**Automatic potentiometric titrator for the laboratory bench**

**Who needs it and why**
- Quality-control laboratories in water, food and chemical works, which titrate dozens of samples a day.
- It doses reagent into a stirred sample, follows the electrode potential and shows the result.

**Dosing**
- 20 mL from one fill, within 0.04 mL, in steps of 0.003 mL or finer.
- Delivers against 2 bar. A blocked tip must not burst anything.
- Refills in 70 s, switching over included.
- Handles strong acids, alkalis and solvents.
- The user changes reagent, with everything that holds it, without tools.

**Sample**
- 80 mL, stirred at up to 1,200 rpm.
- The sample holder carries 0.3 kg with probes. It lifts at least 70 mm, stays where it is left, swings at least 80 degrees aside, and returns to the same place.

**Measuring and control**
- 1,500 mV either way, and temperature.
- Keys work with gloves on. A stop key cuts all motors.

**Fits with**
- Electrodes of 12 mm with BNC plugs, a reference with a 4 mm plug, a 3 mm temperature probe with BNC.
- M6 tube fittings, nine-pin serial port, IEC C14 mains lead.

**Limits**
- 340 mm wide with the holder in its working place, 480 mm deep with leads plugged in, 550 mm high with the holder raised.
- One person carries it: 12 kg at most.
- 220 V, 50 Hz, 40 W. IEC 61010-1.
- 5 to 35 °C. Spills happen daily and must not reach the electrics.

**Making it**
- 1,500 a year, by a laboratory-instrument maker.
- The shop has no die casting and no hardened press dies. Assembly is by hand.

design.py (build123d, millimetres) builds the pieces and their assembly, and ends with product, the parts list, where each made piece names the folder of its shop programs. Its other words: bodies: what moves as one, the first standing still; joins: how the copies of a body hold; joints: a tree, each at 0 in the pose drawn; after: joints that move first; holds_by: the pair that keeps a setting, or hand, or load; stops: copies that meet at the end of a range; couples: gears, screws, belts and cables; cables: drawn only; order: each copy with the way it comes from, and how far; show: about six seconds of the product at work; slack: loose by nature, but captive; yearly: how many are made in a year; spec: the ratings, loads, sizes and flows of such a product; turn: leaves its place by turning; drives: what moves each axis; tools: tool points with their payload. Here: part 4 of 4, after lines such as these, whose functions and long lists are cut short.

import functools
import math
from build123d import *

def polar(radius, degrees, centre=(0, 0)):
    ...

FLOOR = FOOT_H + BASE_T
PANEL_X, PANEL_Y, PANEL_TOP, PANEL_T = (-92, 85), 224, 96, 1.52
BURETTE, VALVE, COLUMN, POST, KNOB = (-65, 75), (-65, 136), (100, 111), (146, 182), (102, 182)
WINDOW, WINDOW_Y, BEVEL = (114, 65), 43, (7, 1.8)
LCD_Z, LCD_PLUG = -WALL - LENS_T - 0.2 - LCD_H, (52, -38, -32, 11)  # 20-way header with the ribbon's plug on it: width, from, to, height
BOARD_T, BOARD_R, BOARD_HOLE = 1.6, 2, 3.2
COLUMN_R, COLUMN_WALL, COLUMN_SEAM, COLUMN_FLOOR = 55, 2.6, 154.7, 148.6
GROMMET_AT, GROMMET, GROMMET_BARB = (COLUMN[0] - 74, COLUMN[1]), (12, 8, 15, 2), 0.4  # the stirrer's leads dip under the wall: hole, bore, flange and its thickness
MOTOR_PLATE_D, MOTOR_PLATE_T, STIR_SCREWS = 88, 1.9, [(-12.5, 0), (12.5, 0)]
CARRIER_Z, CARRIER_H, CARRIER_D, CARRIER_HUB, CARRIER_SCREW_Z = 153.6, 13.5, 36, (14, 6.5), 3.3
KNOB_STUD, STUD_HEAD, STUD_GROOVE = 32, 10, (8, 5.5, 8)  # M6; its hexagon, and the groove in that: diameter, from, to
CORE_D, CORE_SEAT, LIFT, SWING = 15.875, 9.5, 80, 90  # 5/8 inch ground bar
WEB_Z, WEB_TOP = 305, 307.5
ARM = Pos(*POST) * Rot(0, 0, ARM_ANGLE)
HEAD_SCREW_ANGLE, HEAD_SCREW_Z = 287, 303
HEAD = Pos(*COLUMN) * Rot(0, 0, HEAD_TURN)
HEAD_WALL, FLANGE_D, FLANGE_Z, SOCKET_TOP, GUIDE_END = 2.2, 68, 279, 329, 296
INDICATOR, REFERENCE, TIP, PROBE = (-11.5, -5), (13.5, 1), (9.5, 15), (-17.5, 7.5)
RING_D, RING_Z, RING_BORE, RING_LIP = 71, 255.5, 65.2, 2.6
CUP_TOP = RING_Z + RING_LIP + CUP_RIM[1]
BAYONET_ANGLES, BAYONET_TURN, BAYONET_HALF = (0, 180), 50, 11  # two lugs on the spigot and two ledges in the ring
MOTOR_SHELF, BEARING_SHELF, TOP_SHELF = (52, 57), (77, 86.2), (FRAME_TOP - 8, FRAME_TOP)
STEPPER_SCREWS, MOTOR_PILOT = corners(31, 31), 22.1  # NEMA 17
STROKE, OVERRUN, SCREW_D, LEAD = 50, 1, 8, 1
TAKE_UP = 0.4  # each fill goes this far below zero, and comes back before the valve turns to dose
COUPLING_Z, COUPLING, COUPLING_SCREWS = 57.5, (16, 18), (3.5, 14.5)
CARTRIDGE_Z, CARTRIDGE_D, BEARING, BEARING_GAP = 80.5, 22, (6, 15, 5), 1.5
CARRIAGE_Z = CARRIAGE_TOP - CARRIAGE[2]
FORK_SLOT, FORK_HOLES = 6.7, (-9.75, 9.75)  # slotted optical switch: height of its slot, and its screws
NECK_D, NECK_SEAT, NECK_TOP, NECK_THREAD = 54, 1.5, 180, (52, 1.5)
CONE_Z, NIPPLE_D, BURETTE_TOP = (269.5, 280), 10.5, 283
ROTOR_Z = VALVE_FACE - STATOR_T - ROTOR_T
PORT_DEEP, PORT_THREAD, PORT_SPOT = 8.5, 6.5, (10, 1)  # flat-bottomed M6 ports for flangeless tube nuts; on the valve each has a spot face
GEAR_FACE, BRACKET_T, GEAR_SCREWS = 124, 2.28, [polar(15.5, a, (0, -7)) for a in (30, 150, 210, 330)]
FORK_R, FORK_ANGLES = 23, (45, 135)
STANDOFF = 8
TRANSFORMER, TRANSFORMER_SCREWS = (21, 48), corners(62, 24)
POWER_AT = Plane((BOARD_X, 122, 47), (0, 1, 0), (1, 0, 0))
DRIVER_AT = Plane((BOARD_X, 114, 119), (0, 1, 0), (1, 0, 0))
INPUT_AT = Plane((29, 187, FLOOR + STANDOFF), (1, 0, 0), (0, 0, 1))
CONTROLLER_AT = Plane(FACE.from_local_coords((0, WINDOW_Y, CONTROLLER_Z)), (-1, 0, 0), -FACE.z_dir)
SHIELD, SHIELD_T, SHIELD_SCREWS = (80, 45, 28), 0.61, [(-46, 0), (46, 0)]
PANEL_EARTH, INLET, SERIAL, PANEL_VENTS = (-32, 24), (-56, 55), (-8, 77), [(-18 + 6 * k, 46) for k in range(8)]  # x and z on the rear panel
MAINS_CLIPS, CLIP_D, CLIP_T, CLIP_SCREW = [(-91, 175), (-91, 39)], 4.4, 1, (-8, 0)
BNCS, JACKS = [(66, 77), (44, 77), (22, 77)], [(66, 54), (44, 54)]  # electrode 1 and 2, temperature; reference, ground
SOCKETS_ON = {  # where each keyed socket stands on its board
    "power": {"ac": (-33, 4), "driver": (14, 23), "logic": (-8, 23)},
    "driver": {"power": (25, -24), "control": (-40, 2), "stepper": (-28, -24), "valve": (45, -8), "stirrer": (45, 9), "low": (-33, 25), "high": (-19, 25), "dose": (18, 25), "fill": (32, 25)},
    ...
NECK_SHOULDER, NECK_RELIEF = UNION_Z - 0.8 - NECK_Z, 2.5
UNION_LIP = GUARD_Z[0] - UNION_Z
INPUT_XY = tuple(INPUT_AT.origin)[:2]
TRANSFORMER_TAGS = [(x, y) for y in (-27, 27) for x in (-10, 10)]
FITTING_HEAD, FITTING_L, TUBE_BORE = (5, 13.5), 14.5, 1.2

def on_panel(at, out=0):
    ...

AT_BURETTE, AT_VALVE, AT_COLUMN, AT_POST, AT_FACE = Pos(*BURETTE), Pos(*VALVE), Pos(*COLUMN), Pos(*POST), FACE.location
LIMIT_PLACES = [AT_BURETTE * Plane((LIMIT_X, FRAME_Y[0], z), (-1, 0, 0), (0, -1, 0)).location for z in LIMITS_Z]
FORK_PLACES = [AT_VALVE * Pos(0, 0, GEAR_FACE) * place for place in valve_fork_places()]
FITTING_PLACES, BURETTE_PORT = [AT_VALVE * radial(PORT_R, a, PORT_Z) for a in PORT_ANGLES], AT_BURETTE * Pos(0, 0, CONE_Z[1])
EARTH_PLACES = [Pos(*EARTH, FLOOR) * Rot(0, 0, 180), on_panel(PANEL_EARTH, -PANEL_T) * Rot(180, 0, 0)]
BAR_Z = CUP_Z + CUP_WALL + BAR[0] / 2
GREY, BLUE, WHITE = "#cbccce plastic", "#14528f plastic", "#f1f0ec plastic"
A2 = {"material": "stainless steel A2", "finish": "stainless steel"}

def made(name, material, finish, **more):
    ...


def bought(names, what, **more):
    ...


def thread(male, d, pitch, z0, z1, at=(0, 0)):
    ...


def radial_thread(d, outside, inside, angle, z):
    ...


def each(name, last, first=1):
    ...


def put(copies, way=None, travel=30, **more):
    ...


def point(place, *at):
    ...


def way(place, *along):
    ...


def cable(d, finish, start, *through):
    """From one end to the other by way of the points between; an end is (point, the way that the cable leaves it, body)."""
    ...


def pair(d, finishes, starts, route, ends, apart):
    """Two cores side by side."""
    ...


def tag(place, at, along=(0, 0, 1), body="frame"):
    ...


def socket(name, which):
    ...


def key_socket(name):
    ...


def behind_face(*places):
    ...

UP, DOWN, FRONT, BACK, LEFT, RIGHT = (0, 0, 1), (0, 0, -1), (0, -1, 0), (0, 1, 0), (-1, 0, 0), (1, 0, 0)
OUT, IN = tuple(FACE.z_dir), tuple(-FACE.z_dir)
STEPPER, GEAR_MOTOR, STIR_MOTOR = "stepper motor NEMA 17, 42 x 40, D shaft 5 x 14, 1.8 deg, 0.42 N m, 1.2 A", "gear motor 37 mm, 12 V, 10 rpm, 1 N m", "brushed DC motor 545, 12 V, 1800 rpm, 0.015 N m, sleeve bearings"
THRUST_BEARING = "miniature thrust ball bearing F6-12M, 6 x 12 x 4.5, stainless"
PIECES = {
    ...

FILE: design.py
    **made("Burette nut", "acetal (POM)", "#e6e1d8 plastic", threads=[thread(False, *NECK_THREAD, 0, UNION_LIP - NECK_RELIEF)]),
    **made("Valve body", "acetal (POM)", WHITE), **made("Valve cap", "acetal (POM)", WHITE),  # outside the liquid's way; they bear the spring and the screws
    **made("Valve head", "PTFE", WHITE), **made("Valve rotor", "PTFE", WHITE),
    **made("Valve shaft", "stainless steel 316", "stainless steel"), **made("Valve cam", "aluminium 6061-T6", "aluminium"), **made("Valve slider", "brass C360", "brass"), **made("Friction bush", "acetal (POM)", WHITE),
    **made("Power board", "FR4", "green"), **made("Driver board", "FR4", "green"), **made("Input board", "FR4", "green"),
    **made("Controller board", "FR4", "green"), **made("Left key board", "FR4", "green"), **made("Right key board", "FR4", "green"),
    **bought("Shield screw", "ISO7045 M3x4"), **bought("Foot screw, Clip screw, Stirrer motor screw, Flag screw, Valve motor screw, Panel screw", "ISO7045 M3x5"),
    **bought("Board screw, Serial screw, Column screw", "ISO7045 M3x6"), **bought("Limit switch screw, Valve switch screw, Valve bracket screw, Fascia screw", "ISO7045 M3x8"),
    **bought("Valve switch nut, Socket nut", "ISO4032 M3"), **bought("Fascia insert, Valve insert", "INSERT M3x4"),
    **bought("Transformer screw", "ISO7045 M4x8"), **bought("Frame screw", "ISO7045 M4x10"), **bought("Valve screw", "knurled thumb screw DIN 464 M4 x 20, stainless", material="stainless steel 303", finish="stainless steel", grams=10, threads=[thread(True, 4, 0.7, 0, -20)]),
    **bought("Stop screw", "ISO4762 M5x8", **A2), **bought("Stand screw", "ISO7045 M5x10"),
    **bought("Body screw, Deck screw, Console screw", "TAPPING 3.5x13"), **bought("Column top screw", "TAPPING 2.9x13"),
    **bought("Key board screw", "TAPPING 2.9x8"), **bought("Head screw", "TAPPING 2.9x9.5", **A2), **bought("Display screw", "TAPPING 2.9x25"),
    **bought("Stepper screw", "ISO4762 M3x8"), **bought("Pushrod screw", "ISO4762 M3x12"), **bought("Neck screw", "ISO4762 M3x20", **A2), **bought("Valve head screw", "ISO4762 M3x70", **A2),
    **bought("Core screw", "ISO10642 M6x16"), **bought("Bush screw", "ISO10642 M3x10"), **bought("Inlet screw", "ISO10642 M3x8"),
    # Set screws, lock nut, stop screw and the screws on the carriage and the motors go in with thread-locker, which the joins leave out
    **bought("Carrier set screw, Coupling screw, Cam set screw, Collar set screw", "ISO4026 M3x5", **A2), **bought("Key screw", "ISO4026 M3x4"),
    **bought("Core set screw", "ISO4026 M4x5"), **bought("Cartridge set screw, Rod set screw", "ISO4026 M4x12"),
    **bought("Earth stud", "STUD M4x10"), **bought("Earth nut", "ISO4032 M4"), **bought("Lock nut", "ISO4035 M6"), **bought("Preload nut", "ISO4035 M8x1", finish="brass"),
    **bought("Magnet", "MAGNET 10x5"),  # one with its north pole up, the other with its south pole
    **bought("Stator pin", "ISO2338 2x6", **A2),
    **bought("Piston ring", "ORING 17x2", material="rubber EPDM"), **bought("Wiper ring", "ORING 14x1.5", material="rubber EPDM"), **bought("Shaft seal", "ORING 10x1.5", material="rubber EPDM"),
    **bought("Cap seal", "ORING 25x2", material="silicone in an FEP sheath"),  # the titrant meets only glass, fluoropolymers and alumina
    **bought("Knob stud", "mould-in stud M6 x 32, grooved hexagon head 10", material="steel", finish="zinc steel", grams=14, threads=[thread(True, 6, 1, 0, -KNOB_STUD)]),
    **bought("Grommet", "nylon snap grommet for a 12 mm hole in a 3 mm panel", material="PA6", finish="black plastic", grams=0.65),
    **bought("Cable clip", "nylon P-clip 4.4, screw hole M3", material="PA6", finish=WHITE, grams=0.3),
    **bought("Bearing outer ring, Bearing inner ring", "BEARING 696"),
    **bought("Bearing shim", "shim ring 6 x 9 x 0.5, steel", material="steel", finish="steel", grams=0.1),
    **bought("Bearing spacer", "shim ring 6 x 9 x 1.5, steel", material="steel", finish="steel", grams=0.4),  # picked a little under the cartridge's rib, so that the lock nut takes up the play
    **bought("Thrust bearing", THRUST_BEARING, material="stainless steel 440C", finish="ground steel", grams=1.4),
    **bought("Thrust bearing ring", THRUST_BEARING, material="stainless steel 440C", finish="ground steel", grams=0.8),
    **bought("Guide rod", "hardened and ground stainless shaft 10 h6, cut to length", material="stainless steel 420", finish="ground steel", grams=51),
    **bought("Guide bush", "sintered bronze bush 10 x 16 x 16", material="sintered bronze", finish="bronze", grams=13),
    **bought("Valve bush", "sintered bronze bush 6 x 10 x 6", material="sintered bronze", finish="bronze", grams=2),
    **bought("Foot", "rubber foot 15 x 8 with moulded-in washer, screw hole M3, 5 kg", material="rubber", finish="black rubber", grams=1.6),
    **bought("Earth terminal", "uninsulated earth ring lug M4, 1.5 mm2", material="copper", finish="tin", grams=0.8),
    **bought("Earth lock washer", "toothed lock washer DIN 6797 A 4.3", material="spring steel", finish="zinc steel", grams=0.1),
    **bought("Spacer", "round spacer M3 x 15, bore 3.2, outside 6, nylon", material="PA6", finish=WHITE, grams=0.35),
    **bought("Standoff", "brass board pillar M3, 8 high, with a 4 mm stud", material="brass", finish="brass", grams=1.6, threads=[thread(True, 3, 0.5, 0, -4), thread(False, 3, 0.5, STANDOFF, 2)]),
    **bought("Stepper", STEPPER, material="laminated steel", finish="black paint", grams=272, threads=[thread(False, 3, 0.5, 0, -4.5, at) for at in STEPPER_SCREWS]),
    **bought("Stepper shaft", STEPPER, material="stainless steel 303", finish="ground steel", grams=8),
    **bought("Coupling", "flexible beam coupling 16 x 18, bores 5, 0.5 N m", material="aluminium", finish="aluminium", grams=8, threads=[radial_thread(3, 8, 2.5, 270, z) for z in COUPLING_SCREWS]),
    **bought("Valve motor", GEAR_MOTOR, material="steel", finish="zinc steel", grams=163, threads=[thread(False, 3, 0.5, 0, -3, at) for at in GEAR_SCREWS]),
    **bought("Valve motor shaft", GEAR_MOTOR, material="steel", finish="steel", grams=7),
    **bought("Stirrer motor", STIR_MOTOR, material="steel", finish="zinc steel", grams=160, threads=[thread(False, 3, 0.5, 0, -4, at) for at in STIR_SCREWS]),
    **bought("Stirrer motor shaft", STIR_MOTOR, material="steel", finish="steel", grams=4),
    **bought("Limit switch, Valve switch", "slotted optical sensor, 5 mm slot, 5 V, with three-way plug", material="PBT", finish="black plastic", grams=3),
    **bought("Transformer core", "safety transformer EI 76 x 36, 220 V to 15 V, 60 VA, with thermal fuse", material="laminated steel", finish="dark grey paint", grams=1080, threads=[thread(False, 4, 0.7, 0, 7, at) for at in TRANSFORMER_SCREWS]),
    **bought("Transformer winding", "safety transformer EI 76 x 36, 220 V to 15 V, 60 VA, with thermal fuse", material="copper", finish="#d9b94a plastic", grams=340),
    **bought("Display frame", "graphic LCD module 240 x 128, 136 x 86, window 114 x 65, 5 V, backlit, with its own contrast supply", material="FR4", finish="dark grey paint", grams=70),
    **bought("Display glass", "graphic LCD module 240 x 128, 136 x 86, window 114 x 65, 5 V, backlit, with its own contrast supply", material="glass", finish="#a6d6e4 plastic", grams=85),
    **bought("Mains inlet", "IEC C14 mains entry module, two-pole switch, fuse 5 x 20 T500mA, 250 V", material="PA6", finish="black plastic", grams=28),
    **bought("Mains rocker", "IEC C14 mains entry module, two-pole switch, fuse 5 x 20 T500mA, 250 V", material="PC", finish="red plastic", grams=1.5),
    **bought("Serial socket", "nine-pin D-sub socket, solder cups", material="steel", finish="nickel", grams=7),
    **bought("BNC socket", "isolated BNC bulkhead socket, PTFE dielectric", material="brass", finish="nickel", grams=8, threads=[thread(True, 9.5, 0.8, 0, -10)]),
    **bought("BNC nut", "nut 3/8-32 for a BNC socket", material="brass", finish="nickel", grams=1.4, threads=[thread(False, 9.5, 0.8, 0, 2.5)]),
    **bought("Jack", "insulated 4 mm panel socket, M8 neck", material="PA6", finish="black plastic", grams=3, threads=[thread(True, 8, 0.75, 0, -14)]),
    **bought("Jack nut", "panel nut M8 x 0.75", material="brass", finish="nickel", grams=0.8, threads=[thread(False, 8, 0.75, 0, 2.5)]),
    **bought("BNC plug", "BNC plug with boot", material="brass", finish="nickel", grams=11), **bought("Reference plug", "4 mm spring plug", material="brass", finish="black plastic", grams=4),
    **bought("Glass cylinder", "precision-bore amber borosilicate tube 34 x 22.57 H6 x 71, ground and polished", material="glass", finish="#4a0810 plastic", grams=80),
    **bought("Valve stator", "three-port ceramic valve disc 12.9 x 5, 99.7% alumina, ground, both faces lapped and the ports' edges eased", material="alumina ceramic", finish="#ece4d0 plastic", grams=2.3),
    **bought("Burette fitting", "short flangeless tube nut M6 with ferrule, round head, PTFE", material="PTFE", finish=WHITE, grams=1, threads=[thread(True, 6, 1, 0.3, 2.5 - PORT_DEEP)]),
    **bought("Tube fitting", "flangeless tube nut M6 with ferrule, PTFE", material="PTFE", finish=WHITE, grams=1.5, threads=[thread(True, 6, 1, FITTING_HEAD[0], 2.5 - PORT_DEEP)]),
    **bought("Cup", "flat-bottomed cup with flange, borosilicate glass 3.3, 60.4 x 87.4, made to drawing", material="glass", finish="clear", grams=52),
    **bought("Stir bar", "PTFE-coated magnetic stir bar 7 x 25", material="PTFE", finish=WHITE, grams=3),
    **bought("Sample", "sample solution, 80 mL", material="water", finish="#a8109a plastic", grams=78, prop=True),
    **bought("Indicator electrode", "pH indicator electrode 12 x 120", material="glass", finish="black plastic", grams=32),
    **bought("Reference electrode", "reference electrode 12 x 130", material="glass", finish="clear", grams=24),
    **bought("Reference cap", "reference electrode 12 x 130", material="PP", finish="black plastic", grams=7),
    **bought("Dosing tip", "anti-diffusion dosing tip, FEP", material="FEP", finish=WHITE, grams=3),
    **bought("Temperature probe", "Pt1000 temperature probe 3 x 110", material="stainless steel 316", finish="stainless steel", grams=7),
}

ORDER = [
    put("Base plate-1"),
    put("Earth stud-1", DOWN), put("Earth terminal-1", UP), put("Earth lock washer-1", UP), put("Earth nut-1", UP),
    put(each("Foot", 4), DOWN), put(each("Foot screw", 4), DOWN), put(each("Cable clip", 2), UP), put(each("Clip screw", 2), UP),
    put(each("Standoff", 12, 9), UP), put("Input board-1", UP), put(each("Board screw", 12, 9), UP), put("Shield-1", UP), put(each("Shield screw", 2), UP),
    {"group": "panel", "steps": [put("Rear panel-1"), put("Earth stud-2", BACK), put("Earth terminal-2", FRONT), put("Earth lock washer-2", FRONT), put("Earth nut-2", FRONT)]},
    put("@panel", UP, 100), put(each("Panel screw", 3), UP, 100),
    put("Serial socket-1", BACK), put(each("Serial screw", 2), FRONT), put(each("Socket nut", 4, 3), BACK, 10),
    put("Mains inlet-1, Mains rocker-1", BACK, 40), put(each("Inlet screw", 2), BACK), put(each("Socket nut", 2), FRONT, 10),
    put(each("BNC socket", 3) + each("Jack", 2), BACK), put(each("BNC nut", 3) + each("Jack nut", 2), FRONT, 22),
    {"group": "stirrer", "steps": [
        put("Motor plate-1"), put("Stirrer motor-1, Stirrer motor shaft-1", DOWN), put(each("Stirrer motor screw", 2), UP),
        put("Magnet carrier-1", UP), put("Carrier set screw-1", BACK, 45), put(each("Magnet", 2), UP),
        put("Column-1", DOWN, 80), put("Column top-1", UP), put(each("Column top screw", 3), DOWN, 160)]},
    put("Grommet-1", UP), put("@stirrer", DOWN, 180), put(each("Column screw", 3), DOWN),
    {"group": "drive", "steps": [
        put("Drive frame-1"), put("Valve bush-1", UP), put("Stepper-1, Stepper shaft-1", DOWN, 60), put(each("Stepper screw", 4), UP, 120),
        put("Coupling-1", UP, 110), put("Coupling screw-1", FRONT),
        {"group": "spindle", "steps": [
            put("Bearing cartridge-1"), put("Bearing outer ring-2, Bearing inner ring-2", UP), put("Lead screw-1", UP), put("Bearing spacer-1", DOWN),
            put("Bearing outer ring-1, Bearing inner ring-1", DOWN), put("Bearing shim-1", DOWN), put("Lock nut-1", DOWN)]},
        put("@spindle", UP, 100), put("Cartridge set screw-1, Coupling screw-2", FRONT),
        {"group": "carriage", "steps": [put("Carriage-1"), put(each("Guide bush", 2), UP), put("Flag-1", FRONT), put(each("Flag screw", 2), FRONT)]},
        put("@carriage", FRONT, 50), put(each("Guide rod", 2), UP, 90), put("Rod set screw-1", LEFT), put("Rod set screw-2", RIGHT),
        put("Lead nut-1", UP, 80), put("Preload spring-1", UP, 70), put("Preload nut-1", UP, 60), put("Pushrod-1", UP, 70),
        put("Key screw-1", (*polar(1, 210), 0), 8), put(each("Pushrod screw", 3), UP, 95),
        {"group": "neck", "steps": [put("Neck-1"), put("Wiper ring-1", UP, 15)]}, put("@neck", UP, 40), put(each("Neck screw", 4), UP),
        put(each("Limit switch", 2), RIGHT), put(each("Limit switch screw", 4), FRONT),
        {"group": "valve drive", "steps": [
            put("Valve bracket-1"), put("Valve motor-1, Valve motor shaft-1", DOWN), put(each("Valve motor screw", 4), UP), put("Valve cam-1", UP), put("Cam set screw-1", BACK), put("Valve slider-1", UP),
            *[put(f"Valve switch-{k + 1}", (*polar(1, a), 0)) for k, a in enumerate(FORK_ANGLES)], put(each("Valve switch screw", 4), UP), put(each("Valve switch nut", 4), DOWN, 10)]},
        put("@valve drive", BACK, 70), put(each("Valve bracket screw", 4), BACK),
        put(each("Standoff", 8), RIGHT), put("Power board-1, Driver board-1", RIGHT), put(each("Board screw", 8), RIGHT)]},
    put("@drive", UP, 170), put(each("Frame screw", 4), DOWN),
    put("Transformer core-1, Transformer winding-1", FRONT, 100), put(each("Transformer screw", 4), DOWN),
    put("Post stand-1", UP), put(each("Stand screw", 2), DOWN),
    put("Body-1", UP, 190), put(each("Body screw", 6), DOWN),
    put("Console shell-1", path=[[0, 0, 10], [0, -60, 0]]), put(each("Console screw", 2), DOWN),
    {"group": "fascia", "steps": [
        put("Fascia-1"), put(each("Fascia insert", 3), DOWN, 12), put("Display lens-1", IN), put("Left keypad-1, Right keypad-1", OUT), put("Left key board-1, Right key board-1", IN), put(each("Key board screw", 6), IN),
        put("Display frame-1, Display glass-1", IN), put(each("Spacer", 4), IN), put("Controller board-1", IN), put(each("Display screw", 4), IN)]},
    put("@fascia", UP, 100), put(each("Fascia screw", 3), DOWN),
    put("Deck-1", UP, 50), put(each("Deck screw", 4), DOWN, 170),
    {"group": "valve", "steps": [
        put("Valve body-1"), put("Valve spring-1", UP, 55), put("Thrust bearing-1, Thrust bearing ring-1", UP),
        {"group": "valve shaft", "steps": [put("Valve shaft-1"), put("Shaft seal-1", UP, 12)]}, put("@valve shaft", UP, 80), put("Valve rotor-1", UP),
        {"group": "valve head", "steps": [put("Valve head-1"), put("Stator pin-1", DOWN), put("Valve stator-1", DOWN)]}, put("@valve head", UP),
        {"group": "valve cap", "steps": [put("Valve cap-1"), put(each("Valve insert", 3), DOWN, 12)]}, put("@valve cap", UP), put(each("Valve head screw", 3), DOWN, 80)]},
    put("@valve", UP, 40), put(each("Valve screw", 2), path=[[0, 0, 24], [35, 0, 0]]),
    {"group": "piston", "steps": [put("Piston stem-1"), put("Piston ring-1", UP), put("Piston-1", UP)]}, put("@piston", FRONT),
    {"group": "burette", "steps": [
        put("Burette base-1"), put("Glass cylinder-1", UP), put("Guard-1", UP, 80),
        {"group": "cap", "steps": [put("Burette cap-1"), put("Cap seal-1", DOWN)]}, put("@cap", UP), put("Burette fitting-1", UP)]},
    put("@burette", UP, 40), put("Burette nut-1", UP, 120),
    *[put(f"Tube fitting-{k + 1}", way(place, 0, 0, 1), 15) for k, place in enumerate(FITTING_PLACES)],
    put("Post bracket-1", UP, 90),
    {"group": "core", "steps": [put("Post foot-1"), put("Post core-1", UP), put("Core screw-1", DOWN), put("Core set screw-1", way(ARM, *LEFT))]},
    put("@core", UP), put("Stop collar-1", UP, 210), put("Collar set screw-1", BACK), put("Lower cover-1", UP, 210),
    {"group": "knob", "steps": [put("Knob stud-1"), put("Knob-1", UP)]},
    put("@knob", UP, 40), put("Pad spring-1", way(ARM, *RIGHT)), put("Friction pad-1", way(ARM, *RIGHT)), put("Friction bush-1", UP, 200), put("Stop screw-1", way(ARM, *LEFT)),
    {"group": "arm", "steps": [
        put("Arm-1"), put("Socket head-1", DOWN, 60), put("Head screw-1", way(ARM, *polar(1, HEAD_SCREW_ANGLE), 0)),
        {"group": "cup", "steps": [put("Cup-1"), put("Stir bar-1", UP, 100), put("Sample-1", UP, 100)]},
        put("@cup", DOWN), put("Cup ring-1", DOWN, 120, turn={"at": [*COLUMN, RING_Z], "axis": UP, "angle": -BAYONET_TURN})]},
    put("@arm", UP, 210), put(each("Bush screw", 3), UP, 90), put("Upper cover-1", UP, 90), put("Post cap-1", UP),
    put("Indicator electrode-1, Dosing tip-1, Temperature probe-1", UP, 150), put("Reference electrode-1, Reference cap-1", UP, 140),
    *[put(f"BNC plug-{k + 1}", BACK, turn={"at": [x, PANEL_Y, z], "axis": BACK, "angle": 90}) for k, (x, z) in enumerate(BNCS[::2])], put("Reference plug-1", BACK),
]

BOARD_PLACES = {"power": POWER_AT.location, "driver": DRIVER_AT.location, "input": INPUT_AT.location, "controller": CONTROLLER_AT.location}
MAINS, MOTOR, SIGNAL, COAX = ("brown plastic", "blue plastic"), ("red plastic", "black plastic"), "grey plastic", "black rubber"
inlet_tag = lambda x, y: tag(on_panel(INLET), (x, y, -32), DOWN)
earth_lug = lambda k: tag(EARTH_PLACES[k], (16, 0, 2.2), RIGHT)
THROUGH_CLIPS = [(x, y + run, FLOOR + CLIP_T + CLIP_D / 2) for x, y in MAINS_CLIPS for run in (8, 0, -8)]
UNDER_BAY = [(GROMMET_AT[0] + run, GROMMET_AT[1], z) for run, z in ((-1.5, 20), (-1.5, 10), (0.5, 5.5), (5, 3.6), (14, 3.6), (24, 3.6), (36, 7))]  # a drip loop
fitting = lambda k: tag(FITTING_PLACES[k], (0, 0, FITTING_L))
in_port = lambda k: point(FITTING_PLACES[k], 0, 0, -PORT_DEEP - 0.5)
WINDING_TAGS = [tag(Pos(*TRANSFORMER, FLOOR), (*at, 58)) for at in TRANSFORMER_TAGS]
AC_PINS = [tag(POWER_AT.location, (SOCKETS_ON["power"]["ac"][0], SOCKETS_ON["power"]["ac"][1] + k, BOARD_T + 6)) for k in (2, -2)]
two_pins = lambda which, pitch=2.5: [tag(DRIVER_AT.location, (SOCKETS_ON["driver"][which][0], SOCKETS_ON["driver"][which][1] + k * pitch / 2, BOARD_T + 6)) for k in (-1, 1)]
lead_end = lambda at, r, z: tag(HEAD, (*polar(r, 93, at), z), (*polar(1, 93), -1.2), "head")

CABLES = [
    cable(2, "#e9ecef plastic", fitting(0), (-28.5, 136, 240), (-29.5, 136, 280), (-25, 136, 334), (-4, 134, 373), (27, 133, 398), (56, 133, 413), (75, 133, 418), (93, 130, 410), (101, 128, 386), tag(HEAD, (*TIP, SOCKET_TOP + 6), body="head")),  # delivery tube
    cable(2, "#e9ecef plastic", tag(BURETTE_PORT, (0, 0, BURETTE_TOP - CONE_Z[1])), (-69, 81, 290), (-77, 93, 284), (-87, 108, 268), (-101, 123, 250), (-108, 132, 235), fitting(2)),  # burette to valve; the valve's rear fitting takes the suction tube, which belongs to the bottle
    *[cable(1.9, finish, inlet_tag(7 * side, -15.5), (INLET[0] - 8 * side, 182, 52), inlet_tag(4 * side, 10.5)) for finish, side in zip(MAINS, (1, -1))],
    *pair(1.9, MAINS, [inlet_tag(4 * side, 17.5) for side in (1, -1)], [(-74, 180, 68), (-90, 194, 44), (-91, 197, 22), *THROUGH_CLIPS, (-78, 21, 20), (-30, 20, 40), (-12, 18, 72), (4, 19, 84)], WINDING_TAGS[:2], (0.9, 0.3, 0.5)),  # double-insulated
    cable(2.2, "#8fbf2f plastic", inlet_tag(0, -11.5), (-60, 178, 36), (-70, 182, 21), (-68, 194, 14), earth_lug(0)),
    cable(2.2, "#8fbf2f plastic", inlet_tag(0, -11.5), (-51, 181, 33), (-56, 196, 24), (-60, 213, 24), earth_lug(1)),
    *pair(1.9, ("yellow plastic",) * 2, WINDING_TAGS[2:], [(22, 84, 80), (24, 91, 62)], AC_PINS, (1.2, 0, 0)),
    cable(3, SIGNAL, socket("power", "driver"), (14, 137, 82), socket("driver", "power")),
    cable(2.5, SIGNAL, socket("power", "logic"), (16, 108, 78), (14, 70, 92), (4, 10, 96), (-14, -16, 88), socket("controller", "logic")),
    cable(1, SIGNAL, socket("driver", "control"), (12, 60, 116), (2, 12, 104), (-7, -14, 91), socket("controller", "control")),
    cable(2.5, SIGNAL, socket("input", "bus"), (3, 196, 34), (6, 210, 36), (8, 211, 52), (20, 180, 62), (30, 130, 70), (30, 80, 90), (20, 10, 96), (14, -15, 88), socket("controller", "bus")),
    cable(2.5, SIGNAL, tag(on_panel(SERIAL), (0, 0, -8), DOWN), (4, 190, 82), (30, 140, 96), (33, 80, 100), (34, 10, 98), (33, -15, 88), socket("controller", "serial")),

    cable(1, SIGNAL, socket("controller", "display"), *behind_face((0, 4, -38.5), (0, -4, -34), (0, -5, -25)), tag(AT_FACE, (0, WINDOW_Y + LCD_PLUG[1], LCD_Z - BOARD_T - LCD_PLUG[3] + 2), FRONT)),
    cable(1, SIGNAL, socket("controller", "left"), *behind_face((-72, 44, -43), (-112, 46, -32)), key_socket("left")),
    cable(1, SIGNAL, socket("controller", "right"), *behind_face((70, 43, -43), (94, 43, -32)), key_socket("right")),
    *pair(2.2, MOTOR, two_pins("stepper"), [(18, 100, 92), (22, 150, 86), (6, 176, 76), (-22, 180, 56), (-38, 166, 36), (-60, 134, 21)], [tag(AT_BURETTE, (x, 28, MOTOR_SHELF[0] - 34.5), BACK) for x in (-3, 3)], (0, 0, 1.3)),  # a twisted pair for each phase
    *pair(1.4, MOTOR, two_pins("valve"), [(8, 168, 106), (-6, 178, 92), (-34, 175, 70), (-56, 160, 65)], [tag(AT_VALVE, (x, -5.5, GEAR_FACE - 61.5), BACK) for x in (-11, 11)], (0.3, 0, 0.8)),
    *pair(1.4, MOTOR, two_pins("stirrer", 2), [(20, 150, 116), (24, 116, 50), *UNDER_BAY, (84, 111, 30), (98, 111, 66)], [tag(AT_COLUMN, (x, 0, COLUMN_FLOOR - 57), DOWN) for x in (-13, 13)], (0, 0.9, 0)),
    cable(2, SIGNAL, tag(LIMIT_PLACES[0], (-16, 0, FORK_SLOT), LEFT), (12, 48, 108), (20, 70, 134), (12, 80, 143), socket("driver", "low")),
    cable(2, SIGNAL, tag(LIMIT_PLACES[1], (-16, 0, FORK_SLOT), LEFT), (14, 56, 148), (16, 84, 148), socket("driver", "high")),
    cable(2, SIGNAL, tag(FORK_PLACES[0], (-16, 0, FORK_SLOT), LEFT), (-18, 174, 136), (10, 168, 139), (17, 143, 140), socket("driver", "dose")),
    cable(2, SIGNAL, tag(FORK_PLACES[1], (-16, 0, FORK_SLOT), LEFT), (-97, 174, 138), (-84, 178, 143), (-20, 179, 145), (8, 170, 146), (11, 153, 146), socket("driver", "fill")),
    *[cable(1.8, COAX, tag(on_panel(at), (0, -1, -14), FRONT), (at[0] - 10, 210, 58), (x + 2, 212, 42), (x, 207, 34), socket("input", which))
      for at, which in zip(BNCS, ("electrode 1", "electrode 2", "temperature")) for x in [INPUT_XY[0] + SOCKETS_ON["input"][which][0]]],
    cable(1.4, COAX, tag(on_panel(JACKS[0]), (0, -1.2, -18), FRONT), (65, 211, 42), (61, 206, 34), (58, 194, 34), socket("input", "reference")),
    cable(1.4, "#8fbf2f plastic", tag(on_panel(JACKS[1]), (0, 0, -20), DOWN), (36, 196, 50), (-8, 194, 46), (-17, 188, 28), tag(Pos(*INPUT_XY, FLOOR), (*SHIELD_SCREWS[0], 3))),
    # The probes' leads hang in a loop behind the body, which gives the head its lift and swing.
    cable(2.4, COAX, lead_end(INDICATOR, 7.5, 322), (96, 190, 304), (124, 212, 296), (126, 220, 250), (122, 234, 170), (118, 244, 60), (108, 264, 6), (88, 290, 14), (72, 288, 62), tag(on_panel(BNCS[0]), (0, 0, 32))),
    cable(2, COAX, lead_end(REFERENCE, 8, 333), (100, 186, 308), (127, 210, 299), (129, 218, 250), (126, 234, 160), (124, 242, 56), (116, 266, 3), (92, 298, 3), (70, 284, 40), tag(on_panel(JACKS[0]), (0, 0, 27))),
    cable(2, COAX, lead_end(PROBE, 3.6, SOCKET_TOP + 1), (93, 193, 301), (121, 214, 293), (123, 222, 250), (114, 236, 160), (100, 240, 56), (76, 258, 4), (42, 290, 14), (26, 288, 62), tag(on_panel(BNCS[2]), (0, 0, 32))),
]

product = {
    "name": "Automatic potentiometric titrator",
    "yearly": 1500,
    "pieces": PIECES,
    "bodies": {
        "frame": ["Base plate-1"],
        "screw": ["Stepper shaft-1", "Coupling-1", *each("Coupling screw", 2), "Lead screw-1", "Lock nut-1", "Bearing shim-1", "Bearing spacer-1", *each("Bearing inner ring", 2)],
        "piston": ["Carriage-1", *each("Guide bush", 2), "Flag-1", *each("Flag screw", 2), "Lead nut-1", "Preload spring-1", "Preload nut-1", "Pushrod-1", "Key screw-1", *each("Pushrod screw", 3), "Piston stem-1", "Piston-1", "Piston ring-1"],
        "valve": ["Valve motor shaft-1", "Valve cam-1", "Cam set screw-1", "Valve slider-1", "Valve shaft-1", "Shaft seal-1", "Thrust bearing ring-1", "Valve rotor-1"],
        "stirrer": ["Stirrer motor shaft-1", "Magnet carrier-1", "Carrier set screw-1", *each("Magnet", 2)],
        "head": ["Arm-1", "Friction bush-1", *each("Bush screw", 3), "Upper cover-1", "Post cap-1", "Socket head-1", "Head screw-1", "Cup ring-1", "Cup-1", "Sample-1",
                 "Indicator electrode-1", "Reference electrode-1", "Reference cap-1", "Dosing tip-1", "Temperature probe-1"],
        "stir bar": ["Stir bar-1"],
    },
    "joins": [
        ["Earth stud-1", "Base plate-1", "press"], ["Earth stud-2", "Rear panel-1", "press"],  # self-clinching; their ribbed heads are not drawn
        ["Valve bush-1", "Drive frame-1", "press"], ["Stator pin-1", "Valve head-1", "press"],
        *[[insert, host, "press"] for name, host in (("Fascia insert", "Fascia-1"), ("Valve insert", "Valve cap-1")) for insert in each(name, 3)],  # set hot
        ["Display lens-1", "Fascia-1", "glue"], ["Cup ring-1", "Socket head-1", "snap"], ["Piston-1", "Piston stem-1", "snap"], ["Grommet-1", "Base plate-1", "snap"],
        *[[bush, "Carriage-1", "press"] for bush in each("Guide bush", 2)], *[[magnet, "Magnet carrier-1", "glue"] for magnet in each("Magnet", 2)],
        ["Left keypad-1", "Fascia-1", "glue"], ["Right keypad-1", "Fascia-1", "glue"], ["Upper cover-1", "Arm-1", "glue"], ["Post cap-1", "Upper cover-1", "snap"], ["Knob-1", "Knob stud-1", "overmould"],
        *[[probe, "Socket head-1", "rests"] for probe in ("Indicator electrode-1", "Reference cap-1", "Dosing tip-1", "Temperature probe-1")], ["Cup-1", "Cup ring-1", "rests"], ["Sample-1", "Cup-1", "rests"],
        ["BNC plug-1", "BNC socket-1", "snap"], ["BNC plug-2", "BNC socket-3", "snap"],  # bayonets
        ["Reference plug-1", "Jack-1", "press"],  # a spring plug, which pulls out by hand
    ],
    "joints": [
        {"name": "piston", "type": "slide", "on": "frame", "moves": "piston", "at": [*BURETTE, CARRIAGE_Z], "axis": UP, "range": [-OVERRUN, STROKE + OVERRUN]},
        {"name": "lead screw", "type": "hinge", "on": "frame", "moves": "screw", "at": [*BURETTE, CARTRIDGE_Z], "axis": UP},
        {"name": "valve", "type": "hinge", "on": "frame", "moves": "valve", "at": [*VALVE, ROTOR_Z], "axis": UP, "range": [0, 90]},
        {"name": "stirrer", "type": "hinge", "on": "frame", "moves": "stirrer", "at": [*COLUMN, CARRIER_Z], "axis": UP},
        {"name": "head", "type": "turn-slide", "on": "frame", "moves": "head", "at": [*POST, WEB_Z], "axis": UP, "range": {"slide": [0, LIFT], "turn": [0, SWING]}, "after": {"head.slide": LIFT}, "holds_by": ["Friction pad-1", "Friction bush-1"]},
        {"name": "stir bar", "type": "hinge", "on": "head", "moves": "stir bar", "at": [*COLUMN, BAR_Z], "axis": UP, "slack": True},  # it lies loose in the cup, and the magnets drag it round
    ],
    "couples": [{"follows": "lead screw", "drive": "piston", "ratio": -360 / LEAD, "between": ["Lead screw-1", nut]} for nut in ("Lead nut-1", "Preload nut-1")],
    # The piston's two optical switches end its travel before these stops.
    "stops": [
        {"joint": "piston", "at": -OVERRUN, "between": ["Guide bush-1", "Drive frame-1"]}, {"joint": "piston", "at": STROKE + OVERRUN, "between": ["Carriage-1", "Drive frame-1"]},
        {"joint": "head.slide", "at": 0, "between": ["Friction bush-1", "Stop collar-1"]}, {"joint": "head.slide", "at": LIFT, "between": ["Friction bush-1", "Stop screw-1"]},
        *[{"joint": "head.turn", "at": end, "between": ["Friction bush-1", "Stop screw-1"]} for end in (0, SWING)],
    ],
    "drives": [
        # Held to 1.1 A and microstepped at 55 rpm, the stepper gives 0.275 N m, of which the preloaded nuts take 0.075. Through a 1 mm lead at 20% it stalls at 250 N:
        # 6.3 bar against a blocked tip, a fifth of the valve's face load, and half the static rating of a 696 bearing.
        {"joint": "piston", "by": ["Stepper-1", "Stepper shaft-1"], "rated": 150, "peak": 250, "speed": 0.91},
        {"joint": "valve", "by": ["Valve motor-1", "Valve motor shaft-1"], "rated": 1, "peak": 2, "speed": 60},
        {"joint": "stirrer", "by": ["Stirrer motor-1", "Stirrer motor shaft-1"], "rated": 0.01, "peak": 0.015, "speed": 7200},
    ],
    "tools": [{"on": "Socket head-1", "at": [*COLUMN, CUP_TOP], "payload_kg": 0.3}],
    # 220 V mains: inlet, fuse T500mA and two-pole switch, then the 60 VA transformer; base plate and rear panel each have an earth stud.
    # 15 V AC, 4 A: to the power board, whose bridge and 3300 uF give 19 V to two step-down converters.
    # 12 V, 2.4 A: to the driver board. Its relay K1 feeds all three drives, and is dropped by the stop key, the watchdog or the program.
    #   Stepper, 1.1 A a phase: DRV8825, two twisted pairs; the limit switch ahead of the carriage disables it, and so does the program while the valve turns.
    #   Valve motor, 0.9 A stalled: DRV8871, one pair. Stirrer motor, 0.8 A: MOSFET by pulse width, one pair.
    #   Two limit switches and two valve switches, 20 mA each: the driver board's own 5 V regulator, a three-core cable each.
    # 5 V, 1 A: to the controller board, and by its ribbons to the display, both key boards and the input board. Serial socket: MAX232.
    # 3 V: a CR2032 cell on the controller board keeps the calendar clock running while the mains is off.
    # Isolated 5 V, 0.6 A: a regulated converter on the input board, for the electrode buffers, the Pt1000 divider and the 16-bit converter;
    #   three coaxial leads from the BNC sockets (the electrodes' in PTFE, to guarded SMB sockets), and one from the reference jack to the rail's 2.5 V middle.
    "cables": CABLES,
    "order": ORDER,
    "show": [
        {"move": {"head.slide": LIFT}, "seconds": 0.7}, {"move": {"head.turn": 80}, "seconds": 0.7}, {"move": {"head.turn": 0}, "seconds": 0.7}, {"move": {"head.slide": 0}, "seconds": 0.7},
        {"move": {"piston": STROKE, "stirrer": 2160, "stir bar": 2160}, "seconds": 2.2, "steady": True},
        {"move": {"valve": 90}, "seconds": 0.4}, {"move": {"piston": -TAKE_UP}, "seconds": 1}, {"move": {"piston": 0}, "seconds": 0.1}, {"move": {"valve": 0}, "seconds": 0.4},
    ],
    "spec": {
        "size": [340, 400, 400], "grams": 10000, "volts": 220, "watts": 40,
        "work": [{"drive": "piston", "by": "motor", "out": "piston", "travel": STROKE, "newtons": 100, "rated": 150}, {"drive": "valve", "by": "motor", "out": "valve", "travel": 90, "newtons": 400, "rated": 1000}],
        "loads": [{"in": "Glass cylinder-1", "bar": 6.5}, {"on": "Socket head-1", "newtons": 3}],
        "mates": [["Valve head-1", "M6"]],
        "flows": [{"of": "water", "bar": 2, "in": in_port(start), "out": in_port(end), "open": {"valve": turn}, "shut": {"valve": 90 - turn}, "bore": 1} for start, end, turn in ((2, 0, 0), (1, 2, 90))],  # dose; refill
    },
}
